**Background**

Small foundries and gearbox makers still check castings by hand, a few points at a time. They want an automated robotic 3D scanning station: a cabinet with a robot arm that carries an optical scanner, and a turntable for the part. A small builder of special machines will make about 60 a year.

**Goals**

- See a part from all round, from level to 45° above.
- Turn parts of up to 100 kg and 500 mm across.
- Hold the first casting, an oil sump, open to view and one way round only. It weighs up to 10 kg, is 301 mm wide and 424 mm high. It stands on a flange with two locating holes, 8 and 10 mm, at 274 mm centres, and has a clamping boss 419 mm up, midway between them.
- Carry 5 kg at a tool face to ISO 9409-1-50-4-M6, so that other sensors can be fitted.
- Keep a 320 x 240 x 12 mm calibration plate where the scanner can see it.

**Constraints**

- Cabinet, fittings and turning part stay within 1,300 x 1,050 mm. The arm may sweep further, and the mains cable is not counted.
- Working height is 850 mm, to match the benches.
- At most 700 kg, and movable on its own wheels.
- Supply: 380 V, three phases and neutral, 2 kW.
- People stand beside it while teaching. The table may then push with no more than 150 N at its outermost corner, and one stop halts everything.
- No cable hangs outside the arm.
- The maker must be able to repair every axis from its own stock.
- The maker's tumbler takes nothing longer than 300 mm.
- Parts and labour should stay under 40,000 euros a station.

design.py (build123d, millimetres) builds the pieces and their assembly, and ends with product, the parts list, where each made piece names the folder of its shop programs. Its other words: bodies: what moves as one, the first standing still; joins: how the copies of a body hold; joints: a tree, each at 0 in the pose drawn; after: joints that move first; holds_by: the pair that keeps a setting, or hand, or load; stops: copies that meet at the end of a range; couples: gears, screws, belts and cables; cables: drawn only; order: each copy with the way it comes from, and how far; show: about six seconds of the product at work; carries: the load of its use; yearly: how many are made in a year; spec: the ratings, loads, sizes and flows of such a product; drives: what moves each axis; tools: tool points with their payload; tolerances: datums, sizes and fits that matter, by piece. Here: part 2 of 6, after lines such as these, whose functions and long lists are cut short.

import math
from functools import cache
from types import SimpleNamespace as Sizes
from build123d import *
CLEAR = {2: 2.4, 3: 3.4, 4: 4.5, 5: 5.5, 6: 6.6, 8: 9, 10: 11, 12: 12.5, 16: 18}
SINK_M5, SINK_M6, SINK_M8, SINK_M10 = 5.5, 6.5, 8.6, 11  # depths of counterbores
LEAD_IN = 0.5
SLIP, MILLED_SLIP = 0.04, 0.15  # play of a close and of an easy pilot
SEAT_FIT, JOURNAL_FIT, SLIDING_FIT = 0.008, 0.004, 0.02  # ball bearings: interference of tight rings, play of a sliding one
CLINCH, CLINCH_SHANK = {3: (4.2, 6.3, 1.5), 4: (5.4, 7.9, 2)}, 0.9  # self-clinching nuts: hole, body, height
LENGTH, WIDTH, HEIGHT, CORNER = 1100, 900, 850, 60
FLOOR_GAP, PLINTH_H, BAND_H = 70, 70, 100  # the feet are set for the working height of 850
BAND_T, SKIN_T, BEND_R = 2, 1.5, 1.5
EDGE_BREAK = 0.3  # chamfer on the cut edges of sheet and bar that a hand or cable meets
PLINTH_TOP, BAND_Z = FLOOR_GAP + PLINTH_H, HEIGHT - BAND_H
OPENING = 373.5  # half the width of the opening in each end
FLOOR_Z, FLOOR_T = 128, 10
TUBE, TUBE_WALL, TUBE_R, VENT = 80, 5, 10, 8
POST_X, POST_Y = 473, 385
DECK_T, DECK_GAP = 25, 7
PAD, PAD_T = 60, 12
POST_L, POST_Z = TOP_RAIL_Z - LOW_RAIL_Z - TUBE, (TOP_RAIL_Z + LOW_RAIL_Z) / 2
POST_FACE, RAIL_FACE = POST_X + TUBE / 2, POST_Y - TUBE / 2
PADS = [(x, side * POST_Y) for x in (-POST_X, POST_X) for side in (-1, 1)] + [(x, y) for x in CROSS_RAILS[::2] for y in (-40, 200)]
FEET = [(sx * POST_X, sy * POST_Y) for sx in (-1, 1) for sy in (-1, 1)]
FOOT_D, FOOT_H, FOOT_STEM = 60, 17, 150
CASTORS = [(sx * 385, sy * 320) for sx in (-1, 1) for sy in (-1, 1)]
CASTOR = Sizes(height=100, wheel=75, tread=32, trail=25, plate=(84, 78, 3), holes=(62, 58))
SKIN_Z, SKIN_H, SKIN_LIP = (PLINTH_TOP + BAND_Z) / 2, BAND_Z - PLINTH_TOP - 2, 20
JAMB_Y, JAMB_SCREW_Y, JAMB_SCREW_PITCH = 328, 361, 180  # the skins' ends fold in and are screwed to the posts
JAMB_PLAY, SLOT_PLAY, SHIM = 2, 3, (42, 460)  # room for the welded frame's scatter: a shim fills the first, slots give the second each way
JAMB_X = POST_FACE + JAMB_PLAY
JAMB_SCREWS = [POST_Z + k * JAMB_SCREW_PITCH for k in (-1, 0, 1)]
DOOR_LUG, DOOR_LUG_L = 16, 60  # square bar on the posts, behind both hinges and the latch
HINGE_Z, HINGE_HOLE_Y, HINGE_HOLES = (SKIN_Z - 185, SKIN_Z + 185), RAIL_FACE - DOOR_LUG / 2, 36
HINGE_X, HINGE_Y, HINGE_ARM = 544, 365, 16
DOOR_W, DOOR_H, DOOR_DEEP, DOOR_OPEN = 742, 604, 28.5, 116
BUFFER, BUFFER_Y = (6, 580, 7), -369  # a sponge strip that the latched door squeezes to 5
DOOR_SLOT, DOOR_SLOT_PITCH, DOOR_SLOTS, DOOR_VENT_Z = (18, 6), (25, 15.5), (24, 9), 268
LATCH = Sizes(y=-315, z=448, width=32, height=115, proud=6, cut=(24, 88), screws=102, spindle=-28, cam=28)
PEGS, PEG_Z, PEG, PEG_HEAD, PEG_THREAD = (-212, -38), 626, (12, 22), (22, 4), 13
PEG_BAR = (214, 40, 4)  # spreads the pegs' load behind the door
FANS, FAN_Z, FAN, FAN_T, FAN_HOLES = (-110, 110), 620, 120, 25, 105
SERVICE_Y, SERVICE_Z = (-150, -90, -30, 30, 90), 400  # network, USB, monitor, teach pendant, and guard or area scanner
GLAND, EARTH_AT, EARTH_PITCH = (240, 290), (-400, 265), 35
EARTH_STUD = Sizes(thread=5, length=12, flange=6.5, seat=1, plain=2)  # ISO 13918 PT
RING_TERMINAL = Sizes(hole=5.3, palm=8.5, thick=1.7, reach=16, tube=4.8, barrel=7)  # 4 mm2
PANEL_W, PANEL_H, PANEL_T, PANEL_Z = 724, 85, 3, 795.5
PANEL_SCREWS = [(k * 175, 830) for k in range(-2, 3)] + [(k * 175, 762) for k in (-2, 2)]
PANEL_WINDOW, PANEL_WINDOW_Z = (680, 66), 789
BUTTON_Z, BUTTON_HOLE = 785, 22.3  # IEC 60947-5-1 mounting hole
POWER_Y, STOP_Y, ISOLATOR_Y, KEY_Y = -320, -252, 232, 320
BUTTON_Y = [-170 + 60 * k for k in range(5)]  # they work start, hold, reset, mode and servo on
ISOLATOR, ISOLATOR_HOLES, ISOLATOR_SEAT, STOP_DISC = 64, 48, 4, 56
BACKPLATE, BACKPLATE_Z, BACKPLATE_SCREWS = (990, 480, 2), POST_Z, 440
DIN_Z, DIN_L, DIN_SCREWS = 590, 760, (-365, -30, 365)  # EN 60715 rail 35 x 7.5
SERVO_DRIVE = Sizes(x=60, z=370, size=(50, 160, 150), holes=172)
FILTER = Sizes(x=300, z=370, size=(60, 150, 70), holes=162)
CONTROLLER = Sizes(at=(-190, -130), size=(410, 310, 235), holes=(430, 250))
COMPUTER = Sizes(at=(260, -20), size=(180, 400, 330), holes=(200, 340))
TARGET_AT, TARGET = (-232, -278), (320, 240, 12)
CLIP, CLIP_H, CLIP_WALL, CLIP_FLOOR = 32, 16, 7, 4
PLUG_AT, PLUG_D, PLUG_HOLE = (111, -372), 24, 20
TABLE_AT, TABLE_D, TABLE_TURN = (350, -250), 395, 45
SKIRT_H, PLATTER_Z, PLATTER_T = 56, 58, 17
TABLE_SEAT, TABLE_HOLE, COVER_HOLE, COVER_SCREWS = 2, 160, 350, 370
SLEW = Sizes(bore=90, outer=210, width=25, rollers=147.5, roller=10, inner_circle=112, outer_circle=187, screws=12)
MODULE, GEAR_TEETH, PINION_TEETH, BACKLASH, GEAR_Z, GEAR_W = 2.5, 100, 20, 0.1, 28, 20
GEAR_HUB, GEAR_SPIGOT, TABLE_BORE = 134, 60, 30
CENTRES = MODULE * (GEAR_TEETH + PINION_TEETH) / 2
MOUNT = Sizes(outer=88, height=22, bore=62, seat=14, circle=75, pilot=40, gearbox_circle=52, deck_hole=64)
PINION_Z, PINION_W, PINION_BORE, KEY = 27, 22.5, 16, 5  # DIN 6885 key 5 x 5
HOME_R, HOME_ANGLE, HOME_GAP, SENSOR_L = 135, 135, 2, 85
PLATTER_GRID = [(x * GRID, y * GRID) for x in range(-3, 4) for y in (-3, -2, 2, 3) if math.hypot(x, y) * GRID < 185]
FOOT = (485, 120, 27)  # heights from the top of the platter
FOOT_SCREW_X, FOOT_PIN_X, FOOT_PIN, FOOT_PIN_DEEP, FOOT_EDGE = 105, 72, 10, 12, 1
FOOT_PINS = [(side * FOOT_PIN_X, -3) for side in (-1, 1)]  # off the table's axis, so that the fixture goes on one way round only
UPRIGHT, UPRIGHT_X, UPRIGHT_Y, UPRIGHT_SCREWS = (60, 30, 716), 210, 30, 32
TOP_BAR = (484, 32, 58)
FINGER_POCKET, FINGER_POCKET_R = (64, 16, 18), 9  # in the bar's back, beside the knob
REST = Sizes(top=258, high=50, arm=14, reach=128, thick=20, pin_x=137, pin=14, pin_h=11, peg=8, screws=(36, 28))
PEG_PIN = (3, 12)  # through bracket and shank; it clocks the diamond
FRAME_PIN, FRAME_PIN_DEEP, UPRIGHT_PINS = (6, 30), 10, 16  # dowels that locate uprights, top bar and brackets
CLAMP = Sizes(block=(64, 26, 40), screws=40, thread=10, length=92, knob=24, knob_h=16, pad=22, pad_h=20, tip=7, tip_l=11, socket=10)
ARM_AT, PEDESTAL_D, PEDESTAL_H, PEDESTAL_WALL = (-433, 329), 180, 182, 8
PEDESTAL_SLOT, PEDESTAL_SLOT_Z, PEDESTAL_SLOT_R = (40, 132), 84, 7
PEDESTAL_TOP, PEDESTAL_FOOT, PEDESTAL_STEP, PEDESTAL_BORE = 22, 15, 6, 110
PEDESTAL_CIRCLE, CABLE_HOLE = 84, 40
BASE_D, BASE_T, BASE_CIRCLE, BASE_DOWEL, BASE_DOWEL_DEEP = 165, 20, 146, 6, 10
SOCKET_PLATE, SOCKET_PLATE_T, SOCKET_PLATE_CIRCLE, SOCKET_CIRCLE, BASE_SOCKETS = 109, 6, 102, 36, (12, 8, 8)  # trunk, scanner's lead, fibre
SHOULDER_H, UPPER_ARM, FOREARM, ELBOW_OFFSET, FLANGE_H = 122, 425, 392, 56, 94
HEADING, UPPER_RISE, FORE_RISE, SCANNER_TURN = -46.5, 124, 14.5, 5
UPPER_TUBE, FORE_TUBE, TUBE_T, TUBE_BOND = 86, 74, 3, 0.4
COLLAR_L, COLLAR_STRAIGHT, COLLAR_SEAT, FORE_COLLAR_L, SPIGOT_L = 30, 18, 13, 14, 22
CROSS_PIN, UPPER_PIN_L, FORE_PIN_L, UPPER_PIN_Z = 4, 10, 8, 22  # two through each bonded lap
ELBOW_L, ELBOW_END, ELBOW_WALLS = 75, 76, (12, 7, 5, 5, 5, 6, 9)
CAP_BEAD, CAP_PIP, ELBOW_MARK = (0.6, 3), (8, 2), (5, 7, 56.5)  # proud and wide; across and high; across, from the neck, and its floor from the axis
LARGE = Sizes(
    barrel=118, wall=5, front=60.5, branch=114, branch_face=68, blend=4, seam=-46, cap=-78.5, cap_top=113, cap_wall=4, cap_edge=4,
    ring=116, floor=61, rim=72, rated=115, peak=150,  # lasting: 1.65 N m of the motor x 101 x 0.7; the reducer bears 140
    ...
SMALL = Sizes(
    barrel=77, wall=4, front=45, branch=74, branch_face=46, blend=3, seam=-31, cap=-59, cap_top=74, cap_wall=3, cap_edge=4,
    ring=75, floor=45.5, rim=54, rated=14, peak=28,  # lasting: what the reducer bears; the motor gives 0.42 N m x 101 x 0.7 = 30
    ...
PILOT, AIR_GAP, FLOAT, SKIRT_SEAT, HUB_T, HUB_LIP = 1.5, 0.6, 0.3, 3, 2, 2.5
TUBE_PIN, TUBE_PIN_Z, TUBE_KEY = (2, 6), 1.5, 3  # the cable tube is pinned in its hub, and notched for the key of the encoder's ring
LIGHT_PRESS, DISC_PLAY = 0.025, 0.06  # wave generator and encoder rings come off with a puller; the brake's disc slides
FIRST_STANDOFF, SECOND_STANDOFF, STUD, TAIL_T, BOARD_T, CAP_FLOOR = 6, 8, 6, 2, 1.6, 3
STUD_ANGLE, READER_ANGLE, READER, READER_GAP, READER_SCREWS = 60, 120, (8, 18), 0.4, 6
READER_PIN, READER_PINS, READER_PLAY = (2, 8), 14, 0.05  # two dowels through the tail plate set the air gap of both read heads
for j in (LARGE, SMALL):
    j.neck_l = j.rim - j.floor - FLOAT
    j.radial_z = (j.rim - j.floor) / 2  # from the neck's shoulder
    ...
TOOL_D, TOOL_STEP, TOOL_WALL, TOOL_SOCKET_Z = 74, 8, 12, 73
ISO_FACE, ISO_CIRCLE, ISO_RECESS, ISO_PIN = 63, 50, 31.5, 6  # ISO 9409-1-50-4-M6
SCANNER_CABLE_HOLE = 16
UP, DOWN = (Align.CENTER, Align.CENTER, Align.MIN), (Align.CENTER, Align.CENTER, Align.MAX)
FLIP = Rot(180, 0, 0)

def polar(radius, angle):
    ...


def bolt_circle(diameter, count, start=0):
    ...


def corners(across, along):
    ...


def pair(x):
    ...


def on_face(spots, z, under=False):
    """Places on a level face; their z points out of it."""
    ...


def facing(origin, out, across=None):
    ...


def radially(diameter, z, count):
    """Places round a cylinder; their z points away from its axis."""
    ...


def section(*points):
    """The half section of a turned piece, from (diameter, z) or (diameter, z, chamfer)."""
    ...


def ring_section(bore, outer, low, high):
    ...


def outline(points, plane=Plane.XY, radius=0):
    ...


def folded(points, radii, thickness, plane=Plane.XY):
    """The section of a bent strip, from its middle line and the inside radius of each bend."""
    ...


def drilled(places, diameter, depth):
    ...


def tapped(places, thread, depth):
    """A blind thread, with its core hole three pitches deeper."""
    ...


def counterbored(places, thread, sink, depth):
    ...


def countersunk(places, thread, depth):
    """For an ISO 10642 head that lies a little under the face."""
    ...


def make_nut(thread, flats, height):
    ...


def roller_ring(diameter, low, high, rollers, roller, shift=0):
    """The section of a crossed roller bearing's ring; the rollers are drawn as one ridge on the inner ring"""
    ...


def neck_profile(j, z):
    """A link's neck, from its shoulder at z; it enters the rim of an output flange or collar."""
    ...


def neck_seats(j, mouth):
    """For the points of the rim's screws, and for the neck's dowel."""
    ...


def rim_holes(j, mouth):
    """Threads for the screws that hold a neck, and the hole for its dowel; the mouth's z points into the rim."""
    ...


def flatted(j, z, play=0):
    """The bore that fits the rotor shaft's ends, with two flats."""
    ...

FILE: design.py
def make_brake_disc(j):
    with BuildPart() as disc:
        revolve(ring_section(0, j.stud_circle - 8, j.case_back - 4.5, j.case_back - 1.5), Axis.Z)
        extrude(flatted(j, j.case_back, DISC_PLAY), -j.brake_h, mode=Mode.SUBTRACT)
    return disc.part


def make_motor_encoder_ring(j):
    with BuildPart() as ring:
        revolve(ring_section(0, j.encoder, j.tail + 1, j.brake_back - 1), Axis.Z)
        extrude(flatted(j, j.tail, -LIGHT_PRESS), FIRST_STANDOFF, mode=Mode.SUBTRACT)
    return ring.part


def make_output_encoder_ring(j):
    with BuildPart() as ring:
        revolve(ring_section(j.tail_bearing[0] - SLIDING_FIT - LIGHT_PRESS, j.encoder, j.tube_end, j.tail_hub - 0.5), Axis.Z)
        with Locations((j.tube[1] / 2 + FLOAT, 0, j.tube_end)):
            Box(TUBE_KEY, TUBE_KEY - SLIDING_FIT, j.tail_hub - 0.5 - j.tube_end, align=(Align.MIN, Align.CENTER, Align.MIN))
    return ring.part


MOTOR_READER_H, OUTPUT_READER_H, READER_SINK = 5, 6.5, 2.5


def reader_body(height):
    with BuildPart() as body:
        Box(*READER, height, align=UP)
        drilled(on_face([(0, side * READER_PINS / 2) for side in (-1, 1)], 0, under=True), READER_PIN[0] + READER_PLAY, READER_PIN[1] / 2)
    return body.part


def make_motor_reader():
    with BuildPart() as reader:
        add(reader_body(MOTOR_READER_H))
        drilled(on_face([(0, side * READER_SCREWS / 2) for side in (-1, 1)], MOTOR_READER_H), 2, MOTOR_READER_H)
    return reader.part


def make_output_reader():
    with BuildPart() as reader:
        add(reader_body(OUTPUT_READER_H))
        holes = on_face([(0, side * READER_SCREWS / 2) for side in (-1, 1)], OUTPUT_READER_H)
        drilled(holes, CLEAR[2], OUTPUT_READER_H)
        drilled(holes, 4.3, READER_SINK)
    return reader.part


# ================================================================ links
BASE_H = SHOULDER_H - LARGE.rim
BASE_SOCKET_PLACES = on_face(bolt_circle(SOCKET_CIRCLE, len(BASE_SOCKETS)), -SOCKET_PLATE_T, under=True)


def base_dowels(z, under=False):
    return on_face(bolt_circle(BASE_CIRCLE, 2, 45), z, under)


def socket_plate_screws(z):
    return on_face(bolt_circle(SOCKET_PLATE_CIRCLE, 3, 60), z, under=True)


def make_arm_base():
    j = LARGE
    with BuildPart() as base:
        revolve(section((j.neck_bore + 6, 0, LEAD_IN), (BASE_D, 0, LEAD_IN), (BASE_D, BASE_T, 1), (j.branch, BASE_T), (j.branch, BASE_H), *neck_profile(j, BASE_H),
                        (j.neck_bore, BASE_H - 8), (j.neck_bore + 6, BASE_H - 11)), Axis.Z)
        counterbored(on_face(bolt_circle(BASE_CIRCLE, 4), BASE_T), 8, 2, BASE_T)
        drilled(base_dowels(0, under=True), BASE_DOWEL + 0.05, BASE_T)  # the arm lifts off its dowels
        tapped(socket_plate_screws(0), 3, 7)
        neck_seats(j, Pos(0, 0, BASE_H))
    return base.part


def make_socket_plate():
    """Under the arm's base, where its three cables unplug; z = 0 lies on the base."""
    with BuildPart() as plate:
        Cylinder(SOCKET_PLATE / 2, SOCKET_PLATE_T, align=DOWN)
        drilled(socket_plate_screws(-SOCKET_PLATE_T), CLEAR[3], SOCKET_PLATE_T)
        for place, thread in zip(BASE_SOCKET_PLACES, BASE_SOCKETS):
            drilled([place], thread, SOCKET_PLATE_T)
    return plate.part


def cross_pins(diameter, z):
    return radially(diameter, z, 2)


def make_upper_collar():
    j, depth = LARGE, LARGE.rim - LARGE.floor
    with BuildPart() as collar:
        revolve(section((j.cup, 0, LEAD_IN), (j.ring, 0), (j.ring, COLLAR_STRAIGHT - 4), (j.ring - 6, COLLAR_STRAIGHT), (UPPER_TUBE + 6, COLLAR_L), (UPPER_TUBE + TUBE_BOND, COLLAR_L, LEAD_IN),
                        (UPPER_TUBE + TUBE_BOND, COLLAR_SEAT), (UPPER_TUBE - 2 * TUBE_T, COLLAR_SEAT), (UPPER_TUBE - 2 * TUBE_T, depth), (j.cup, depth)), Axis.Z)
        rim_holes(j, Pos())
        drilled(cross_pins(j.branch, UPPER_PIN_Z), CROSS_PIN, (j.branch - UPPER_TUBE) / 2 + 1)
    return collar.part


UPPER_TUBE_L = UPPER_ARM - 2 * (LARGE.branch_face + COLLAR_SEAT)
FORE_TUBE_L = FOREARM - ELBOW_L - SMALL.branch_face - FORE_COLLAR_L
SPIGOT_D = FORE_TUBE - 2 * TUBE_T - TUBE_BOND
SPIGOT_BORE = 58


def make_upper_tube():
    with BuildPart() as tube:
        revolve(ring_section(UPPER_TUBE - 2 * TUBE_T, UPPER_TUBE, 0, UPPER_TUBE_L), Axis.Z)
        for z in (UPPER_PIN_Z - COLLAR_SEAT, UPPER_TUBE_L - UPPER_PIN_Z + COLLAR_SEAT):
            drilled(cross_pins(UPPER_TUBE, z), CROSS_PIN, TUBE_T + 1)
    return tube.part


def make_forearm_tube():
    with BuildPart() as tube:
        revolve(ring_section(FORE_TUBE - 2 * TUBE_T, FORE_TUBE, 0, FORE_TUBE_L), Axis.Z)
        for z in (SPIGOT_L / 2, FORE_TUBE_L - SPIGOT_L / 2):
            drilled(cross_pins(FORE_TUBE, z), CROSS_PIN, TUBE_T + 1)
    return tube.part


def make_forearm_collar():
    j, depth, end = SMALL, SMALL.rim - SMALL.floor, FORE_COLLAR_L + SPIGOT_L
    with BuildPart() as collar:
        revolve(section((j.cup, 0, LEAD_IN), (j.ring, 0), (j.ring, FORE_COLLAR_L), (SPIGOT_D, FORE_COLLAR_L), (SPIGOT_D, end, 1), (j.neck_bore, end, LEAD_IN), (j.neck_bore, depth), (j.cup, depth)), Axis.Z)
        rim_holes(j, Pos())
        drilled(cross_pins(FORE_TUBE, FORE_COLLAR_L + SPIGOT_L / 2), CROSS_PIN, (FORE_TUBE - j.neck_bore) / 2 + 1)
    return collar.part


ELBOW_NECK = FLIP
ELBOW_SPIGOT = facing((ELBOW_L, 0, ELBOW_OFFSET), (1, 0, 0), (0, 0, 1))


def elbow_bend(walls=(0,) * len(ELBOW_WALLS)):
    """A reducing bend: round sections fan out between an inner and an outer quarter ellipse. z leaves the joint, x runs along the forearm."""
    rings = []
    for step, wall in enumerate(walls):
        c, s = (round(v, 9) for v in polar(1, 90 * step / (len(walls) - 1)))
        inner = Vector(ELBOW_L - (ELBOW_L - LARGE.branch / 2) * c, 0, (ELBOW_OFFSET - ELBOW_END / 2) * s)
        outer = Vector(ELBOW_L - (ELBOW_L + LARGE.branch / 2) * c, 0, (ELBOW_OFFSET + ELBOW_END / 2) * s)
        across = (inner - outer).normalized()
        rings.append(Wire.make_circle((inner - outer).length / 2 - wall, Plane(origin=(inner + outer) / 2, x_dir=across, z_dir=across.cross(Vector(0, 1, 0)))))
    return Solid.make_loft(rings)


def make_elbow():
    j = LARGE
    with BuildPart() as elbow:
        add(elbow_bend())
        add(elbow_bend(ELBOW_WALLS), mode=Mode.SUBTRACT)
        with BuildPart(mode=Mode.PRIVATE) as neck:
            revolve(section((j.neck_bore, 0), *neck_profile(j, 0)), Axis.Z)
        with BuildPart(mode=Mode.PRIVATE) as spigot:
            revolve(section((SPIGOT_BORE, 0), (SPIGOT_D, 0), (SPIGOT_D, SPIGOT_L, 1), (SPIGOT_BORE, SPIGOT_L)), Axis.Z)
            drilled(cross_pins(FORE_TUBE, SPIGOT_L / 2), CROSS_PIN, (FORE_TUBE - SPIGOT_BORE) / 2 + 1)
        for place, end in ((ELBOW_NECK, neck), (ELBOW_SPIGOT, spigot)):
            with Locations(place):
                add(end.part)
        neck_seats(j, ELBOW_NECK)
        drilled([facing((ELBOW_L, 0, ELBOW_MARK[1]), (1, 0, 0))], ELBOW_MARK[0], ELBOW_L - ELBOW_MARK[2])  # the joint's zero mark
    return elbow.part


TOOL_H = FLANGE_H - SMALL.rim
TOOL_SOCKET = Pos(0, TOOL_D / 2 - 1, TOOL_SOCKET_Z - FLANGE_H) * Rot(-90, 0, 0)


def make_tool_flange():
    """z = 0 is the tool face, to ISO 9409-1-50-4-M6."""
    j, neck = SMALL, -TOOL_H - SMALL.neck_l
    with BuildPart() as flange:
        revolve(section((j.neck_bore, neck), (j.cup - SLIP, neck, LEAD_IN), (j.cup - SLIP, -TOOL_H), (TOOL_D, -TOOL_H), (TOOL_D, -TOOL_STEP, 2), (ISO_FACE, -TOOL_STEP), (ISO_FACE, 0, LEAD_IN),
                        (ISO_RECESS, 0, LEAD_IN), (ISO_RECESS, -6), (SCANNER_CABLE_HOLE, -6, 1), (SCANNER_CABLE_HOLE, -TOOL_WALL - 3, 1), (j.neck_bore, -TOOL_WALL - 3)), Axis.Z)
        tapped(on_face(bolt_circle(ISO_CIRCLE, 4, 45), 0), 6, 9)
        drilled([Pos(-ISO_CIRCLE / 2, 0, 0)], ISO_PIN, 7)
        drilled([TOOL_SOCKET], 8, (TOOL_D - j.neck_bore) / 2)
        drilled([TOOL_SOCKET * Pos(0, 0, 1)], 12, 1)
        neck_seats(j, Pos(0, 0, -TOOL_H) * FLIP)
    return flange.part


def make_socket(thread):
    """A round socket that is screwed in from the front."""
    with BuildPart() as body:
        revolve(section((0, -8), (thread, -8), (thread, 0), (thread + 3, 0), (thread + 3, 3), (thread + 1, 3), (thread + 1, 9), (thread + 3, 9), (thread + 3, 15, 0.6),
                        (thread - 1, 15), (thread - 1, 11), (0, 11)), Axis.Z)
    return body.part


# ================================================================ pedestal
PEDESTAL_SPIGOT = PEDESTAL_D - 2 * PEDESTAL_WALL - 0.6
PEDESTAL_TUBE_L = PEDESTAL_H - 2 * PEDESTAL_STEP


def make_pedestal_tube():
    with BuildPart() as tube:
        revolve(ring_section(PEDESTAL_D - 2 * PEDESTAL_WALL, PEDESTAL_D, 0, PEDESTAL_TUBE_L), Axis.Z)
        for angle in range(0, 360, 90):
            with BuildSketch(Plane(origin=(0, 0, PEDESTAL_SLOT_Z - PEDESTAL_STEP), x_dir=(*polar(1, angle + 90), 0), z_dir=(*polar(1, angle), 0))):
                RectangleRounded(*PEDESTAL_SLOT, PEDESTAL_SLOT_R)
            extrude(amount=PEDESTAL_D, mode=Mode.SUBTRACT)
    return tube.part


def pedestal_flange_section(bore, height):
    return section((bore, 0, 1), (PEDESTAL_D, 0, LEAD_IN), (PEDESTAL_D, PEDESTAL_STEP), (PEDESTAL_SPIGOT, PEDESTAL_STEP), (PEDESTAL_SPIGOT, height, 1), (bore, height, 1))


def make_pedestal_foot():
    with BuildPart() as flange:
        revolve(pedestal_flange_section(CABLE_HOLE, PEDESTAL_FOOT), Axis.Z)
        drilled(on_face(bolt_circle(PEDESTAL_CIRCLE, 6, 30), PEDESTAL_FOOT), CLEAR[10], PEDESTAL_FOOT)
    return flange.part


def make_pedestal_top():
    """z = 0 is the face that the arm stands on; the flange hangs in the tube the other way up."""
    with BuildPart() as flange:
        revolve(pedestal_flange_section(PEDESTAL_BORE, PEDESTAL_TOP), Axis.Z)
        drilled(on_face(bolt_circle(BASE_CIRCLE, 4), PEDESTAL_TOP), 8, PEDESTAL_TOP)
        drilled(on_face(bolt_circle(BASE_CIRCLE, 2, -45), 0, under=True), BASE_DOWEL, BASE_DOWEL_DEEP)
    return flange.part


# ================================================================ frame and deck
def box_section(plane):
    with BuildSketch(plane) as sketch:
        RectangleRounded(TUBE, TUBE, TUBE_R)
        RectangleRounded(TUBE - 2 * TUBE_WALL, TUBE - 2 * TUBE_WALL, TUBE_R - TUBE_WALL, mode=Mode.SUBTRACT)
    return sketch.sketch


def make_long_rail():
    with BuildPart() as rail:
        extrude(box_section(Plane.YZ), POST_FACE, both=True)
        drilled(on_face([(-POST_X, 0), (POST_X, 0)], -TUBE / 2, under=True), CLEAR[16], TUBE_WALL)
    return rail.part


def make_cross_rail():
    with BuildPart() as rail:
        extrude(box_section(Plane.XZ), RAIL_FACE, both=True)
        drilled(on_face([(0, 0)], -TUBE / 2, under=True), VENT, TUBE_WALL)
    return rail.part


def make_post():
    """Its threads are cut in the welded frame, from one template for each face."""
    with BuildPart() as post:
        extrude(box_section(Plane.XY), POST_L / 2, both=True)
        drilled([facing((TUBE / 2, JAMB_SCREW_Y - POST_Y, z - POST_Z), (1, 0, 0)) for z in JAMB_SCREWS], 5, TUBE_WALL)
        drilled([facing((0, -TUBE / 2, side * BACKPLATE_SCREWS / 2), (0, -1, 0)) for side in (-1, 1)], 5, TUBE_WALL)
    return post.part


def make_door_lug():
    with BuildPart() as lug:
        Box(DOOR_LUG, DOOR_LUG, DOOR_LUG_L)
        drilled([facing((DOOR_LUG / 2, 0, side * HINGE_HOLES / 2), (1, 0, 0)) for side in (-1, 1)], CLEAR[5], DOOR_LUG)
    return lug.part


def make_deck_pad():
    with BuildPart() as pad:
        Box(PAD, PAD, PAD_T, align=UP)
        drilled([Pos(0, 0, PAD_T)], 10, PAD_T)
    return pad.part


def around(centre, spots):
    return [(centre[0] + x, centre[1] + y) for x, y in spots]


CASTOR_SCREWS = [spot for castor in CASTORS for spot in around(castor, corners(*CASTOR.holes))]
UNIT_SCREWS = [spot for unit in (CONTROLLER, COMPUTER) for spot in around(unit.at, corners(*unit.holes))]


def make_floor_plate():
    with BuildPart() as plate:
        with BuildSketch():
            RectangleRounded(LENGTH - 2 * BAND_T, WIDTH - 2 * BAND_T, CORNER - BAND_T)
        extrude(amount=FLOOR_T)
        drilled(on_face(FEET, FLOOR_T), CLEAR[16], FLOOR_T)
        drilled(on_face(CASTOR_SCREWS, FLOOR_T), 8, FLOOR_T)
        drilled(on_face(UNIT_SCREWS, FLOOR_T), 6, FLOOR_T)
    return plate.part


DRIVE_AT = (TABLE_AT[0] - CENTRES, TABLE_AT[1])
HOME_AT = around(TABLE_AT, [polar(HOME_R, HOME_ANGLE)])[0]
SLEW_SCREWS = around(TABLE_AT, bolt_circle(SLEW.outer_circle, SLEW.screws))
MOUNT_SCREWS = around(DRIVE_AT, bolt_circle(MOUNT.circle, 4, 45))
HOOD_SCREWS = around(TABLE_AT, bolt_circle(COVER_SCREWS, 4, 20))
PEDESTAL_SCREWS = around(ARM_AT, bolt_circle(PEDESTAL_CIRCLE, 6, 30 + HEADING))
CLIP_SCREW = CLIP / 2 - CLIP_WALL  # from the target's corner, inward
CLIP_SCREWS = around(TARGET_AT, corners(TARGET[0] - 2 * CLIP_SCREW, TARGET[1] - 2 * CLIP_SCREW))


def make_deck():
    """z = 0 is the top face."""
    with BuildPart() as deck:
        with BuildSketch():
            RectangleRounded(LENGTH - 2 * DECK_GAP, WIDTH - 2 * DECK_GAP, CORNER - DECK_GAP)
        extrude(amount=-DECK_T)
        for spot, diameter in ((TABLE_AT, TABLE_HOLE), (DRIVE_AT, MOUNT.deck_hole), (ARM_AT, CABLE_HOLE), (PLUG_AT, PLUG_D), (HOME_AT, CLEAR[12])):
            drilled(on_face([spot], 0), diameter, DECK_T)
        drilled(on_face([TABLE_AT], 0), SLEW.outer + MILLED_SLIP, TABLE_SEAT)
        counterbored(on_face(PADS, 0), 10, SINK_M10, DECK_T)
        for spots, thread in ((SLEW_SCREWS, 8), (PEDESTAL_SCREWS, 10)):
            drilled(on_face(spots, 0), thread, DECK_T)
        tapped(on_face(MOUNT_SCREWS + HOOD_SCREWS + CLIP_SCREWS, 0), 5, 13)
    return deck.part


# ================================================================ sheet metal
def make_deck_cover():
    with BuildPart() as cover:
        with BuildSketch():
            RectangleRounded(LENGTH, WIDTH, CORNER)
            for spots, diameter in (([TABLE_AT], COVER_HOLE), ([DRIVE_AT], MOUNT.outer + 2), ([ARM_AT], PEDESTAL_D + 1), ([PLUG_AT], PLUG_HOLE), (HOOD_SCREWS + CLIP_SCREWS, CLEAR[5])):
                with Locations(*spots):
                    Circle(diameter / 2, mode=Mode.SUBTRACT)
        extrude(amount=BAND_T)
    return cover.part


def wrap(height):
    """A strip along one long side and round its two corners."""
    x, y = (LENGTH - BAND_T) / 2, -(WIDTH - BAND_T) / 2
    with BuildPart() as strip:
        extrude(folded([(-x, -OPENING), (-x, y), (x, y), (x, -OPENING)], [CORNER - BAND_T] * 2, BAND_T), height, dir=(0, 0, 1))
    return strip.part


def end_strip(height):
    with BuildPart() as strip:
        Box(2 * OPENING, height, BAND_T, align=(Align.CENTER, Align.MIN, Align.MAX))
    return strip.part


def make_top_band(): return wrap(BAND_H - BAND_T)
def make_plinth(): return wrap(PLINTH_H)
def make_band_strip(): return end_strip(BAND_H - BAND_T)
def make_plinth_strip(): return end_strip(PLINTH_H)


PANEL_NUT_SPOTS = [(y, z - BAND_Z) for y, z in PANEL_SCREWS]


def make_panel_strip():
    with BuildPart() as strip:
        add(end_strip(BAND_H - BAND_T))
        with BuildSketch(Plane.XY), Locations((0, PANEL_WINDOW_Z - BAND_Z)):
            RectangleRounded(*PANEL_WINDOW, 4)
        extrude(amount=-BAND_T, mode=Mode.SUBTRACT)
        drilled(on_face(PANEL_NUT_SPOTS, 0), CLINCH[3][0], BAND_T)
    return strip.part


BEND = BEND_R + SKIN_T
SKIN_LIP_L = LENGTH - 2 * CORNER - 40


def flange(length, leg):
    """An edge folded down from a sheet whose face is z = 0; the bend starts on the x axis and turns toward +y."""
    with BuildPart() as edge:
        extrude(folded([(-1, -SKIN_T / 2), (BEND - SKIN_T / 2, -SKIN_T / 2), (BEND - SKIN_T / 2, -leg)], [BEND_R], SKIN_T, Plane.YZ), length / 2, both=True)
    return edge.part


JAMB_SPOTS = [(JAMB_SCREW_Y, z - SKIN_Z) for z in JAMB_SCREWS]
HINGE_SPOTS = [(HINGE_HOLE_Y, z - SKIN_Z + side * HINGE_HOLES / 2) for z in HINGE_Z for side in (-1, 1)]


def screw_slots(spots, plane=Plane.XY):
    """Level slots for the M5 screws that go into the welded frame."""
    with BuildSketch(plane) as slots, Locations(*spots):
        SlotCenterToCenter(2 * SLOT_PLAY, CLEAR[5])
    return slots.sketch


SKIN_HANGERS = around((0, 12 - WIDTH / 2), pair(400))  # in both lips: the skin is held by them for deburring and hangs by them for coating


def make_side_skin():
    """The front skin as it stands, with z = 0 at half its height; the rear one is the same."""
    half = SKIN_T / 2
    end = [(JAMB_X + half, -JAMB_Y), (JAMB_X + half, -OPENING - half), (LENGTH / 2 - half, -OPENING - half), (LENGTH / 2 - half, half - WIDTH / 2)]
    radii = [BEND_R, BEND_R, CORNER - SKIN_T]
    with BuildPart() as skin:
        extrude(folded([(-x, y) for x, y in end] + end[::-1], radii + radii[::-1], SKIN_T), SKIN_H / 2, both=True)
        for side in (-1, 1):
            with Locations(facing((0, -WIDTH / 2, side * (SKIN_H / 2 - BEND)), (0, -1, 0), (side, 0, 0))):
                Box(SKIN_LIP_L + 2 * SKIN_T, BEND, SKIN_T, align=(Align.CENTER, Align.MIN, Align.MAX), mode=Mode.SUBTRACT)
                with Locations(*[(end * (SKIN_LIP_L + SKIN_T) / 2, 0, 0) for end in (-1, 1)]):
                    Box(SKIN_T, 2 * SKIN_T, SKIN_T, align=DOWN, mode=Mode.SUBTRACT)  # reliefs
                add(flange(SKIN_LIP_L, SKIN_LIP))
        for side, spots in ((1, JAMB_SPOTS), (-1, JAMB_SPOTS + HINGE_SPOTS)):
            extrude(screw_slots([(-y, z) for y, z in spots], Plane.YZ.offset(side * JAMB_X)), side * SKIN_T, mode=Mode.SUBTRACT)
        drilled(on_face(SKIN_HANGERS, SKIN_H / 2), CLEAR[5], SKIN_H)
    return skin.part


def make_jamb_shim():
    """Pushed in between jamb and post once the skin is on; it is cut from sheet of 0.5 to 3.5, as the frame has come out."""
    with BuildPart() as shim:
        with BuildSketch(), Locations((JAMB_Y + SHIM[0] / 2, 0)):
            RectangleRounded(*SHIM, 3)
        extrude(amount=JAMB_PLAY / 2, both=True)
        extrude(screw_slots(JAMB_SPOTS + HINGE_SPOTS), JAMB_PLAY, both=True, mode=Mode.SUBTRACT)
    return shim.part


def tray(holes, notches=()):
    """A pierced face with four edges folded back; notches interrupt the edge on +x."""
    width, height = DOOR_W - 2 * BEND, DOOR_H - 2 * BEND
    breaks = [-height / 2, *[y + side * (HINGE_ARM / 2 + 2) for y in notches for side in (-1, 1)], height / 2]
    edges = [(Pos(0, side * height / 2) * Rot(0, 0, 90 - 90 * side), width) for side in (-1, 1)] + [(Pos(-width / 2, 0) * Rot(0, 0, 90), height)]
    edges += [(Pos(width / 2, (low + high) / 2) * Rot(0, 0, -90), high - low) for low, high in zip(breaks[::2], breaks[1::2])]
    with BuildPart() as panel:
        Box(width, height, SKIN_T, align=DOWN)
        for place, length in edges:
            with Locations(place):
                add(flange(length, DOOR_DEEP))
        extrude(holes, -SKIN_T, mode=Mode.SUBTRACT)
    return panel.part

def make_door():
    """x runs across the door and y up, from its middle."""
    with BuildSketch() as holes:
        with Locations((0, DOOR_VENT_Z - SKIN_Z)), GridLocations(*DOOR_SLOT_PITCH, *DOOR_SLOTS):
            SlotOverall(*DOOR_SLOT)
        with Locations((LATCH.y, LATCH.z - SKIN_Z)):
            RectangleRounded(*LATCH.cut, 2)
            with Locations((0, -LATCH.screws / 2), (0, LATCH.screws / 2)):
                Circle(CLEAR[4] / 2)
        with Locations(*[(y, PEG_Z - SKIN_Z) for y in PEGS]):
            Circle(CLEAR[5] / 2)
    return tray(holes.sketch, [z - SKIN_Z for z in HINGE_Z])


END_PANEL_SCREWS = [(side * JAMB_SCREW_Y, z - SKIN_Z) for side in (-1, 1) for z in JAMB_SCREWS]
FAN_SPOTS = [(x, FAN_Z - SKIN_Z) for x in FANS]
FAN_SCREWS = [spot for fan in FAN_SPOTS for spot in around(fan, corners(FAN_HOLES, FAN_HOLES))]
GLAND_SPOT = (-GLAND[0], GLAND[1] - SKIN_Z)
SERVICE_SPOTS = [(-y, SERVICE_Z - SKIN_Z) for y in SERVICE_Y]


def make_end_panel():
    with BuildSketch() as holes:
        for row in range(-5, 6):
            with Locations(*around((0, 10 * row), FAN_SPOTS)):
                SlotOverall(2 * round(math.sqrt((FAN / 2 - 3) ** 2 - (10 * row) ** 2)), 6)
        for spots, diameter in ((END_PANEL_SCREWS, CLEAR[5]), (FAN_SCREWS, CLEAR[4]), ([GLAND_SPOT], 20.5), (SERVICE_SPOTS, BUTTON_HOLE)):
            with Locations(*spots):
                Circle(diameter / 2)
    return tray(holes.sketch)


BUTTON_SPOTS = [(y, BUTTON_Z - PANEL_Z) for y in (POWER_Y, *BUTTON_Y[:3], BUTTON_Y[4])]
STOP_SPOT, SELECTOR_SPOT, ISOLATOR_SPOT, KEY_SPOT = ((y, BUTTON_Z - PANEL_Z) for y in (STOP_Y, BUTTON_Y[3], ISOLATOR_Y, KEY_Y))
OPERATOR_SPOTS = [*BUTTON_SPOTS, STOP_SPOT, SELECTOR_SPOT, KEY_SPOT]
ISOLATOR_SCREWS = around(ISOLATOR_SPOT, corners(ISOLATOR_HOLES, ISOLATOR_HOLES))
PANEL_SCREW_SPOTS = [(y, z - PANEL_Z) for y, z in PANEL_SCREWS]


def make_button_plate():
    with BuildPart() as plate:
        with BuildSketch():
            RectangleRounded(PANEL_W, PANEL_H, 5)
            for spots, diameter in ((OPERATOR_SPOTS, BUTTON_HOLE), ([ISOLATOR_SPOT], 12), (ISOLATOR_SCREWS, CLEAR[4]), (PANEL_SCREW_SPOTS, CLEAR[3])):
                with Locations(*spots):
                    Circle(diameter / 2, mode=Mode.SUBTRACT)
        extrude(amount=-PANEL_T)
    return plate.part


DIN_SCREW_SPOTS = [(x, DIN_Z - BACKPLATE_Z) for x in DIN_SCREWS]
WALL_UNIT_SCREWS = [(unit.x, unit.z - BACKPLATE_Z + side * unit.holes / 2) for unit in (SERVO_DRIVE, FILTER) for side in (-1, 1)]
BACKPLATE_SCREW_SPOTS = corners(2 * POST_X, BACKPLATE_SCREWS)


def make_backplate():
    with BuildPart() as plate:
        with BuildSketch():
            RectangleRounded(*BACKPLATE[:2], 5)
        extrude(amount=-BACKPLATE[2])
        extrude(screw_slots(BACKPLATE_SCREW_SPOTS), -BACKPLATE[2], mode=Mode.SUBTRACT)
        drilled(on_face(DIN_SCREW_SPOTS + WALL_UNIT_SCREWS, 0), CLINCH[4][0], BACKPLATE[2])
    return plate.part


def make_door_peg():
    (shank, length), (head, thick) = PEG, PEG_HEAD
    with BuildPart() as peg:
        revolve(section((0, 0), (shank, 0, 0.3), (shank, length), (head, length, LEAD_IN), (head, length + thick, 1), (0, length + thick)), Axis.Z)
        tapped([FLIP], 5, PEG_THREAD)
    return peg.part


def make_peg_bar():
    with BuildPart() as bar:
        Box(*PEG_BAR, align=DOWN)
        drilled(on_face(pair((PEGS[1] - PEGS[0]) / 2), 0), CLEAR[5], PEG_BAR[2])
    return bar.part


def make_target_clip():
    """The target's corner is at the origin, and the target lies toward +x and +y."""
    with BuildPart() as clip:
        with BuildSketch(), Locations((CLIP_SCREW, CLIP_SCREW)):
            RectangleRounded(CLIP, CLIP, 6)
        extrude(amount=CLIP_H)
        chamfer(clip.faces().sort_by(Axis.Z)[-1].edges(), 1.5)
        with Locations((-0.3, -0.3, CLIP_FLOOR)):
            Box(CLIP, CLIP, CLIP_H, align=(Align.MIN,) * 3, mode=Mode.SUBTRACT)
        countersunk([Pos(CLIP_SCREW, CLIP_SCREW, CLIP_FLOOR)], 5, CLIP_FLOOR)
    return clip.part


# ---------------------------------------------------------------- bought parts of the cabinet
def make_levelling_foot():
    with BuildPart() as foot:
        revolve(section((0, 0), (FOOT_D, 0, 1), (FOOT_D, FOOT_H - 6, 1.5), (30, FOOT_H), (16, FOOT_H), (16, FOOT_H + FOOT_STEM, 1.5), (0, FOOT_H + FOOT_STEM)), Axis.Z)
        with BuildSketch(Plane.XY.offset(FOOT_H)):
            RegularPolygon(11, 6, major_radius=False)
        extrude(amount=12)
    return foot.part


CASTOR_AXLE = Pos(CASTOR.trail, 0, CASTOR.wheel / 2 - CASTOR.height) * Rot(90, 0, 0)


def make_castor_fork():
    axle, race = CASTOR.wheel / 2 - CASTOR.height, -20
    with BuildPart() as fork:
        with BuildSketch():
            RectangleRounded(*CASTOR.plate[:2], 8)
        extrude(amount=-CASTOR.plate[2])
        drilled(on_face(corners(*CASTOR.holes), 0), CLEAR[8], CASTOR.plate[2])
        Cylinder(26, -race, align=DOWN)
        for side in (-1, 1):
            cheek = [(-16, race + 4), (22, race + 4), (CASTOR.trail + 10, axle - 8), (CASTOR.trail - 10, axle - 8)]
            extrude(outline(cheek, Plane.XZ.offset(side * (CASTOR.tread / 2 + 2.5))), 1.5, both=True)
        with Locations(CASTOR_AXLE):
            Cylinder(4, CASTOR.tread + 10)
    return fork.part


def make_castor_wheel():
    half = CASTOR.tread / 2
    with BuildPart() as wheel:
        revolve(section((8.1, -half - 0.9), (24, -half - 0.9), (26, -half), (CASTOR.wheel, -half, 3), (CASTOR.wheel, half, 3), (26, half), (24, half + 0.9), (8.1, half + 0.9)), Axis.Z)
    return wheel.part


HINGE_SEAT, HINGE_BASE = JAMB_X + SKIN_T - HINGE_X, 8


def make_hinge_arm():
    """The fixed half, about the pin; it is screwed to the jamb."""
    foot = HINGE_HOLE_Y - HINGE_Y
    with BuildPart() as arm:
        with Locations((HINGE_SEAT, foot, 0)):
            Box(HINGE_BASE, 14, HINGE_HOLES + 14, align=(Align.MIN, Align.CENTER, Align.CENTER))
        extrude(outline([(HINGE_SEAT + 2, foot - 2), (HINGE_SEAT + 2, foot + 7), (-2.5, 1.5), (1.5, -2.5)]), HINGE_ARM / 2, both=True)
        Cylinder(4, HINGE_ARM)
        Cylinder(2, HINGE_ARM + 21)
        drilled(hinge_screws(HINGE_SEAT), 5, HINGE_BASE)
    return arm.part


def hinge_screws(x):
    return [facing((x, HINGE_HOLE_Y - HINGE_Y, side * HINGE_HOLES / 2), (-1, 0, 0)) for side in (-1, 1)]


def make_hinge_leaf():
    """The moving half, welded inside the door."""
    face = LENGTH / 2 - SKIN_T - HINGE_X
    with BuildPart() as leaf:
        for side in (-1, 1):
            with Locations((0, 0, side * (HINGE_ARM / 2 + 5.1))):
                Cylinder(4, 10)
                with Locations((face, 0, 0)):
                    Box(3, 30, 10, align=(Align.MAX, Align.MAX, Align.CENTER))
        with Locations((face, -12, 0)):
            Box(3, 18, HINGE_ARM + 1, align=(Align.MAX, Align.MAX, Align.CENTER))
        Cylinder(2.05, 3 * HINGE_ARM, mode=Mode.SUBTRACT)
    return leaf.part


LATCH_BACK, CAM_T = POST_FACE - DOOR_LUG - LENGTH / 2, 4  # the cam bears behind a lug on the post
CAM_SCREW = Pos(0, 0, LATCH_BACK - CAM_T + 0.2) * FLIP


def make_latch_body():
    with BuildPart() as body:
        with BuildSketch():
            RectangleRounded(LATCH.width, LATCH.height, 6)
        extrude(amount=LATCH.proud)
        with BuildSketch():
            RectangleRounded(LATCH.cut[0] - 0.6, LATCH.cut[1] - 0.6, 2)
        extrude(amount=-20)
        drilled([Pos(0, LATCH.spindle, LATCH.proud)], 12.1, 20 + LATCH.proud)
        drilled(latch_screws(0), 4, LATCH.proud - 0.5)
        with Locations((0, LATCH.height / 2 - 14, LATCH.proud)):
            Cylinder(7, 2, align=UP)  # release button
    return body.part


def latch_screws(z):
    return on_face([(0, side * LATCH.screws / 2) for side in (-1, 1)], z, under=True)


def make_latch_handle():
    top = LATCH.proud + 0.1
    with BuildPart() as handle:
        revolve(section((0, LATCH_BACK), (16, LATCH_BACK), (16, -20.1), (12, -20.1), (12, top), (0, top)), Axis.Z)
        with BuildSketch(Plane.XY.offset(top)), Locations((0, 22)):
            RectangleRounded(18, 76, 5)
        extrude(amount=4)
        with Locations((0, 0, LATCH_BACK)):
            Box(8, 8, CAM_T - 0.2, align=DOWN)
        drilled([CAM_SCREW], 6, 10)
    return handle.part


def make_latch_cam():
    with BuildPart() as cam:
        with BuildSketch():
            with Locations((5 - LATCH.cam / 2, 0)):
                RectangleRounded(LATCH.cam + 10, 19, 5)
            Rectangle(8.1, 8.1, mode=Mode.SUBTRACT)
        extrude(amount=-CAM_T)
        chamfer(cam.faces().sort_by(Axis.Z)[-1].outer_wire().edges(), 1.4)  # draws the door onto its seal
    return cam.part


def make_fan(size, thick, holes, screw):
    """Frame, motor struts and impeller."""
    with BuildPart() as fan:
        with BuildSketch():
            RectangleRounded(size, size, size / 16)
            Circle(0.48 * size, mode=Mode.SUBTRACT)
            with Locations(*corners(holes, holes)):
                Circle(CLEAR[screw] / 2, mode=Mode.SUBTRACT)
        extrude(amount=thick)
        Cylinder(size / 5, thick - 1, align=UP)
        with PolarLocations(0.3 * size, 4):
            Box(0.38 * size, size / 30, thick / 10, align=UP)
        with Locations((0, 0, 0.56 * thick)), PolarLocations(0.31 * size, 7):
            Box(0.27 * size, 0.16 * size, size / 80, rotation=(35, 0, 0))
    return fan.part


def make_gland():
    with BuildPart() as gland:
        revolve(section((10, -10), (20, -10, 1), (20, 0), (22, 0), (22, 26, 4), (10, 26)), Axis.Z)
        with BuildSketch():
            RegularPolygon(12, 6, major_radius=False)
            Circle(10, mode=Mode.SUBTRACT)
        extrude(amount=18)
    return gland.part


def make_earth_stud():
    stud = EARTH_STUD
    with BuildPart() as body:
        revolve(section((0, 0), (stud.flange, 0), (stud.flange, stud.seat), (stud.thread, stud.seat), (stud.thread, stud.length, LEAD_IN), (0, stud.length)), Axis.Z)
    return body.part


def make_ring_terminal():
    """The wire leaves along +x."""
    lug = RING_TERMINAL
    with BuildPart() as terminal:
        with BuildSketch():
            Circle(lug.palm / 2)
            Rectangle(lug.reach - lug.barrel + 1, lug.tube + 1, align=(Align.MIN, Align.CENTER))
            Circle(lug.hole / 2, mode=Mode.SUBTRACT)
        extrude(amount=lug.thick)
        with Locations(facing((lug.reach, 0, lug.tube / 2 - 0.2), (1, 0, 0))):
            Cylinder(lug.tube / 2, lug.barrel, align=DOWN)
    return terminal.part


def make_flange_nut():
    """DIN 6923 M5."""
    with BuildPart() as nut:
        add(make_nut(5, 8, 5))
        revolve(section((5, 0), (11.8, 0), (11.8, 1), (7.8, 1.8), (5, 1.8)), Axis.Z)
    return nut.part


def make_door_buffer():
    with BuildPart() as strip:
        Box(*BUFFER, align=UP)
    return strip.part


def make_hole_plug():
    with BuildPart() as plug:
        revolve(section((0, 0), (PLUG_HOLE - 3, 0), (PLUG_HOLE - 3, -8), (PLUG_HOLE - 1, -8), (PLUG_HOLE + 0.8, -BAND_T - 0.5), (PLUG_HOLE + 0.8, -BAND_T),
                        (PLUG_HOLE - 0.2, -BAND_T), (PLUG_HOLE - 0.2, 0), (PLUG_D, 0), (PLUG_D, 1.5, 0.8), (0, 1.5)), Axis.Z)
    return plug.part


def make_target():
    with BuildPart() as target:
        with BuildSketch():
            RectangleRounded(*TARGET[:2], 3)
        extrude(amount=TARGET[2])
    return target.part


BEZEL, BEZEL_H, BARREL, BARREL_L, BUTTON_D = 29.5, 11, 22, 50, 22.5


def make_operator_body():
    """Bezel, threaded barrel and contacts of a 22 mm operator; z = 0 lies on the panel."""
    with BuildPart() as body:
        revolve(section((0, -BARREL_L), (BARREL - 2, -BARREL_L, 1), (BARREL - 2, -16), (BARREL, -16, 0.6), (BARREL, 0), (BEZEL, 0), (BEZEL, BEZEL_H, 1.2),
                        (BUTTON_D + 0.2, BEZEL_H), (BUTTON_D + 0.2, 4), (0, 4)), Axis.Z)
    return body.part


def make_button_cap():
    with BuildPart() as button:
        revolve(section((0, 4), (BUTTON_D, 4), (BUTTON_D, BEZEL_H + 2, 1), (0, BEZEL_H + 2)), Axis.Z)
    return button.part


def make_stop_mushroom():
    with BuildPart() as head:
        revolve(section((0, 4), (BUTTON_D, 4), (BUTTON_D, 18), (40, 21), (40, 28, 1.5), (26, 32), (0, 32)), Axis.Z)
    return head.part


def make_selector_knob(length=28, width=7, height=16):
    with BuildPart() as knob:
        add(make_button_cap())
        with BuildSketch(Plane.XY.offset(BEZEL_H + 1)):
            RectangleRounded(width, length, width / 3)
        extrude(amount=height)
    return knob.part


def make_isolator_switch():
    with BuildPart() as switch:
        Box(ISOLATOR_HOLES + 8, ISOLATOR_HOLES + 8, 8, align=DOWN)
        Box(46, 46, 64, align=DOWN)
        drilled(on_face(corners(ISOLATOR_HOLES, ISOLATOR_HOLES), 0), 4, 8)
        Box(6, 6, 12, align=UP)
    return switch.part


def make_isolator_plate():
    with BuildPart() as plate:
        with BuildSketch():
            RectangleRounded(ISOLATOR, ISOLATOR, 5)
            Circle(6, mode=Mode.SUBTRACT)
        extrude(amount=8)
        drilled([FLIP], 20, 3)
        counterbored(on_face(corners(ISOLATOR_HOLES, ISOLATOR_HOLES), 8), 4, 8 - ISOLATOR_SEAT, 8)
    return plate.part


def make_isolator_handle():
    with BuildPart() as handle:
        revolve(section((0, 0.2), (19, 0.2), (19, 2.9), (11.8, 2.9), (11.8, 8), (52, 8), (50, 22, 2), (0, 22)), Axis.Z)
        with BuildSketch(Plane.XY.offset(22)), Locations((8, 0)):
            RectangleRounded(66, 14, 5)
        extrude(amount=20)
        Box(6.1, 6.1, 12, align=UP, mode=Mode.SUBTRACT)
    return handle.part


def make_din_rail():
    with BuildPart() as rail:
        extrude(outline([(-13.5, 0), (13.5, 0), (13.5, 6.5), (17.5, 6.5), (17.5, 7.5), (12.5, 7.5), (12.5, 1), (-12.5, 1), (-12.5, 7.5), (-17.5, 7.5), (-17.5, 6.5), (-13.5, 6.5)], Plane.YZ), DIN_L / 2, both=True)
        drilled(on_face([(x, 0) for x in DIN_SCREWS], 1), CLEAR[4], 1)
    return rail.part


def make_din_unit(unit):
    """A case with a terminal step at top and bottom, and a foot that clips over the rail."""
    _, width, height, depth = unit
    with BuildPart() as case:
        step = [(height / 2, 4), (height / 2, 0.65 * depth), (0.27 * height, 0.65 * depth), (0.27 * height, depth)]
        extrude(outline(step + [(-y, z) for y, z in step[::-1]], Plane.YZ), width / 2, both=True)
        hook = [(17, 4), (17, 6.5), (17.5, 6.5), (17.5, 7.5)]
        extrude(outline(hook + [(-y, z) for y, z in hook[::-1]], Plane.YZ), width / 2, both=True, mode=Mode.SUBTRACT)
    return case.part


def make_wall_unit(unit):
    with BuildPart() as case:
        Box(*unit.size, align=UP)
        Box(unit.size[0], unit.holes + 12, 3, align=UP)
        drilled(on_face([(0, side * unit.holes / 2) for side in (-1, 1)], 3), CLEAR[4], 3)
    return case.part


def make_floor_unit(unit):
    length, width, height = unit.size
    with BuildPart() as case:
        Box(*unit.size, align=UP)
        fillet(case.edges().filter_by(Axis.Z), 6)
        Box(unit.holes[0] + 20, unit.holes[1] + 20, 3, align=UP)
        drilled(on_face(corners(*unit.holes), 3), CLEAR[6], 3)
        with Locations((0, -width / 2, height / 2)), GridLocations(12, 0, int(length / 16), 1):
            Box(5, 4, 0.6 * height, mode=Mode.SUBTRACT)  # louvres
    return case.part


# ================================================================ turntable; z = 0 is the top of the deck plate
SLEW_TOP = SLEW.width - TABLE_SEAT
PLATTER_TOP, PLATTER_SEAT = PLATTER_Z + PLATTER_T, 6


def make_table_skirt():
    with BuildPart() as skirt:
        revolve(ring_section(TABLE_D - 2 * BAND_T, TABLE_D, 0, SKIRT_H - BAND_T), Axis.Z)
        chamfer(skirt.faces().sort_by(Axis.Z)[-1].edges(), EDGE_BREAK)
    return skirt.part


def teeth_outline(teeth):
    """Involute teeth of 20 degrees, the first centred on +x."""
    pitch = MODULE * teeth / 2
    base, root, tip = pitch * math.cos(math.radians(20)), pitch - 1.25 * MODULE, pitch + MODULE

    def flank(radius):
        involute = [math.tan(a) - a for a in (math.radians(20), math.acos(min(1, base / radius)))]
        return math.degrees((math.pi * MODULE / 2 - BACKLASH) / (2 * pitch) + involute[0] - involute[1])

    start = max(root, base)
    radii = (start, (start + tip) / 2, tip)
    with BuildSketch() as tooth:
        with BuildLine():
            for side in (-1, 1):
                ThreePointArc(*[polar(r, side * flank(r)) for r in radii])
            ThreePointArc(*[polar(tip, side * flank(tip)) for side in (-1, 0, 1)])
            Polyline(polar(start, -flank(start)), polar(root - 1, -flank(start)), polar(root - 1, flank(start)), polar(start, flank(start)))
        make_face()
    with BuildSketch() as wheel:
        Circle(root)
        with PolarLocations(0, teeth):
            add(tooth.sketch)
    return wheel.sketch


def gear_blank():
    tip, pilot = MODULE * (GEAR_TEETH + 2), SLEW.bore - SLIP
    with BuildPart() as blank:
        revolve(section((TABLE_BORE + 10, SLEW_TOP - 5, 1), (pilot, SLEW_TOP - 5, 1), (pilot, SLEW_TOP), (GEAR_HUB, SLEW_TOP), (GEAR_HUB, GEAR_Z), (tip, GEAR_Z), (tip, GEAR_Z + GEAR_W),
                        (GEAR_HUB, GEAR_Z + GEAR_W), (GEAR_HUB, PLATTER_Z), (GEAR_SPIGOT - SLIP, PLATTER_Z), (GEAR_SPIGOT - SLIP, PLATTER_Z + PLATTER_SEAT - 1, 1),
                        (TABLE_BORE + 10, PLATTER_Z + PLATTER_SEAT - 1, 1)), Axis.Z)
        drilled(on_face(bolt_circle(SLEW.inner_circle, SLEW.screws), PLATTER_Z), CLEAR[8], PLATTER_Z - SLEW_TOP)
    return blank.part


def make_table_gear():
    with BuildPart() as gear:
        add(gear_blank())
        revolve(ring_section(MODULE * (GEAR_TEETH - 4), TABLE_D, 0, PLATTER_Z), Axis.Z, mode=Mode.SUBTRACT)
        with BuildSketch(Plane.XY.offset(GEAR_Z)):
            add(teeth_outline(GEAR_TEETH))
            Circle(GEAR_HUB / 2, mode=Mode.SUBTRACT)
        extrude(amount=GEAR_W)
    return gear.part


KEYWAY_TO = PINION_BORE / 2 + 2.3


def pinion_blank():
    with BuildPart() as blank:
        revolve(section((PINION_BORE, 0, LEAD_IN), (MODULE * (PINION_TEETH + 2), 0), (MODULE * (PINION_TEETH + 2), PINION_W), (PINION_BORE, PINION_W, LEAD_IN)), Axis.Z)
    return blank.part


def make_pinion():
    with BuildPart() as pinion:
        extrude(teeth_outline(PINION_TEETH), PINION_W)
        revolve(section((0, 0), (PINION_BORE + 1, 0), (PINION_BORE, LEAD_IN), (PINION_BORE, PINION_W - LEAD_IN), (PINION_BORE + 1, PINION_W), (0, PINION_W)), Axis.Z, mode=Mode.SUBTRACT)
        Box(KEYWAY_TO, KEY, PINION_W, align=(Align.MIN, Align.CENTER, Align.MIN), mode=Mode.SUBTRACT)
    return pinion.part


def make_drive_mount():
    """It shifts in its screws' clearance, which sets the gears' backlash."""
    with BuildPart() as mount:
        revolve(section((MOUNT.bore, 0, LEAD_IN), (MOUNT.outer, 0, LEAD_IN), (MOUNT.outer, MOUNT.height, LEAD_IN), (MOUNT.pilot, MOUNT.height, LEAD_IN), (MOUNT.pilot, MOUNT.seat, LEAD_IN),
                        (MOUNT.bore, MOUNT.seat)), Axis.Z)
        drilled(on_face(bolt_circle(MOUNT.circle, 4, 45), MOUNT.height), CLEAR[5], MOUNT.height)
        counterbored(on_face(bolt_circle(MOUNT.gearbox_circle, 4), MOUNT.height), 5, 2, MOUNT.height - MOUNT.seat)
    return mount.part


FLAG_SPOT = polar(HOME_R, HOME_ANGLE - TABLE_TURN)


def make_platter():
    """z = 0 is its top."""
    with BuildPart() as platter:
        revolve(section((TABLE_BORE, 0), (TABLE_D, 0, 1), (TABLE_D, -PLATTER_T), (GEAR_SPIGOT, -PLATTER_T), (GEAR_SPIGOT, PLATTER_SEAT - PLATTER_T), (TABLE_BORE, PLATTER_SEAT - PLATTER_T)), Axis.Z)
        counterbored(on_face(bolt_circle(SLEW.inner_circle, SLEW.screws), 0), 8, SINK_M8, PLATTER_T)
        for spots, diameter in ((PLATTER_GRID, 6), (pair(FOOT_SCREW_X), 8), ([FLAG_SPOT], 5)):
            drilled(on_face(spots, 0), diameter, PLATTER_T)
        drilled(on_face(FOOT_PINS, 0), FOOT_PIN + 0.05, FOOT_PIN_DEEP + 2)  # the dowels lift off with the fixture
    return platter.part


def make_slew_outer():
    with BuildPart() as ring:
        revolve(roller_ring(SLEW.outer, 0, SLEW.width, SLEW.rollers, SLEW.roller), Axis.Z)
        places = on_face(bolt_circle(SLEW.outer_circle, SLEW.screws), SLEW.width)
        drilled(places, CLEAR[8], SLEW.width)
        drilled(places, 14, SINK_M8)
    return ring.part


def make_slew_inner():
    with BuildPart() as ring:
        revolve(roller_ring(SLEW.bore, 0, SLEW.width, SLEW.rollers, SLEW.roller), Axis.Z)
        drilled(on_face(bolt_circle(SLEW.inner_circle, SLEW.screws), SLEW.width), 8, SLEW.width)
    return ring.part


GEAR_MOTOR_END, SHAFT_END = -226, PINION_Z + PINION_W - 0.5


def make_gear_motor():
    """Planetary gearbox, adapter and servo motor, 60 mm frame."""
    with BuildPart() as case:
        revolve(section((0, -46), (60, -46), (60, MOUNT.seat, 0.5), (MOUNT.pilot - 0.02, MOUNT.seat), (MOUNT.pilot - 0.02, MOUNT.seat + 3, 0.5), (20.1, MOUNT.seat + 3), (20.1, 0), (0, 0)), Axis.Z)
        for top, bottom, size in ((-46, -86, 60), (-86, -190, 58), (-190, GEAR_MOTOR_END, 60)):
            with BuildSketch(Plane.XY.offset(top)):
                RectangleRounded(size, size, 7)
            extrude(amount=bottom - top)
        with Locations((0, 30, -170), (0, 30, -208)):
            Box(20, 24, 18)  # power and encoder plugs
        drilled(on_face(bolt_circle(MOUNT.gearbox_circle, 4), MOUNT.seat), 5, 10)
    return case.part


def make_gear_motor_shaft():
    with BuildPart() as shaft:
        revolve(section((0, 0.1), (20, 0.1), (20, PINION_Z), (PINION_BORE - 0.01, PINION_Z), (PINION_BORE - 0.01, SHAFT_END, LEAD_IN), (0, SHAFT_END)), Axis.Z)
        with Locations((PINION_BORE / 2 - 0.5, 0, PINION_Z + 2)):
            Box(KEY, KEY - 0.02, 18, align=UP)
        drilled([Pos(0, 0, SHAFT_END)], 5, 12)
    return shaft.part


def make_home_sensor():
    with BuildPart() as sensor:
        revolve(section((0, -SENSOR_L), (12, -SENSOR_L, 1), (12, 0, 0.6), (0, 0)), Axis.Z)
    return sensor.part


# ================================================================ fixture; z = 0 is the top of the platter
UPRIGHT_SCREW_X = [side * UPRIGHT_X + step * UPRIGHT_SCREWS / 2 for side in (-1, 1) for step in (-1, 1)]
REST_SCREWS = around((0, REST.top - REST.high / 2), corners(*REST.screws))  # across and up, from an upright's middle
REST_DOWELS = around((0, REST.top - REST.high / 2), pair(REST.screws[0] / 2))
UPRIGHT_DOWELS = [(0, side * UPRIGHT_PINS / 2) for side in (-1, 1)]
FOOT_DOWELS = [spot for x, _ in pair(UPRIGHT_X) for spot in around((x, UPRIGHT_Y), UPRIGHT_DOWELS)]
CLAMP_SCREW_Z = CLAMP.block[2] / 2


def make_fixture_foot():
    with BuildPart() as foot:
        Box(*FOOT, align=UP)
        chamfer(foot.faces().sort_by(Axis.Z)[-1].edges(), FOOT_EDGE)
        counterbored(on_face(pair(FOOT_SCREW_X), FOOT[2]), 8, SINK_M8, FOOT[2])
        drilled(on_face(FOOT_PINS, FOOT[2]), FOOT_PIN, FOOT[2])
        drilled(on_face(FOOT_DOWELS, FOOT[2]), FRAME_PIN[0], FOOT[2])
        counterbored(on_face([(x, UPRIGHT_Y) for x in UPRIGHT_SCREW_X], 0, under=True), 8, SINK_M8, FOOT[2])
    return foot.part


def make_upright():
    with BuildPart() as upright:
        Box(*UPRIGHT, align=UP)
        tapped(on_face(pair(UPRIGHT_SCREWS / 2), UPRIGHT[2]) + on_face(pair(UPRIGHT_SCREWS / 2), 0, under=True), 8, 20)
        tapped([facing((x, UPRIGHT[1] / 2, z - FOOT[2]), (0, 1, 0)) for x, z in REST_SCREWS], 6, 14)
        drilled(on_face(UPRIGHT_DOWELS, 0, under=True) + [Pos(0, 0, UPRIGHT[2])] + [facing((x, UPRIGHT[1] / 2, z - FOOT[2]), (0, 1, 0)) for x, z in REST_DOWELS],
                FRAME_PIN[0], FRAME_PIN_DEEP + 2)
    return upright.part


def finger_pocket():
    with BuildSketch(Plane.XY.offset(TOP_BAR[2])) as pocket, Locations((0, TOP_BAR[1] / 2)):
        RectangleRounded(FINGER_POCKET[0], 2 * FINGER_POCKET[1], FINGER_POCKET_R)
    return pocket.sketch


def make_top_bar():
    with BuildPart() as bar:
        Box(*TOP_BAR, align=UP)
        extrude(finger_pocket(), -FINGER_POCKET[2], mode=Mode.SUBTRACT)
        counterbored(on_face([(x, 0) for x in UPRIGHT_SCREW_X], TOP_BAR[2]), 8, SINK_M8, TOP_BAR[2])
        drilled(on_face(pair(UPRIGHT_X), 0, under=True), FRAME_PIN[0] + 0.05, FRAME_PIN[1] - FRAME_PIN_DEEP + 2)
        tapped([facing((x, TOP_BAR[1] / 2, CLAMP_SCREW_Z), (0, 1, 0)) for x, _ in pair(CLAMP.screws / 2)], 6, 14)
    return bar.part


def make_rest_bracket():
    """Lying flat: x as in the fixture, y up from the platter."""
    inner, outer = UPRIGHT_X - UPRIGHT[0] / 2, UPRIGHT_X + UPRIGHT[0] / 2
    low, under = REST.top - REST.high, REST.top - REST.arm
    with BuildPart() as bracket:
        with BuildSketch():
            add(outline([(REST.reach, REST.top), (REST.reach, under), (inner, under), (inner, low), (outer, low), (outer, REST.top)]))
            fillet(vertices().sort_by_distance((inner, under, 0))[0], 6)
        extrude(amount=REST.thick / 2, both=True)
        drilled(on_face(around((UPRIGHT_X, 0), REST_SCREWS), REST.thick / 2), CLEAR[6], REST.thick)
        drilled(on_face(around((UPRIGHT_X, 0), REST_DOWELS), REST.thick / 2), FRAME_PIN[0], REST.thick)
        drilled([facing((REST.pin_x, REST.top, 0), (0, 1, 0))], REST.peg, REST.arm)
        drilled([facing((REST.reach, REST.top - REST.arm / 2, 0), (-1, 0, 0))], PEG_PIN[0], REST.pin_x - REST.reach)
    return bracket.part
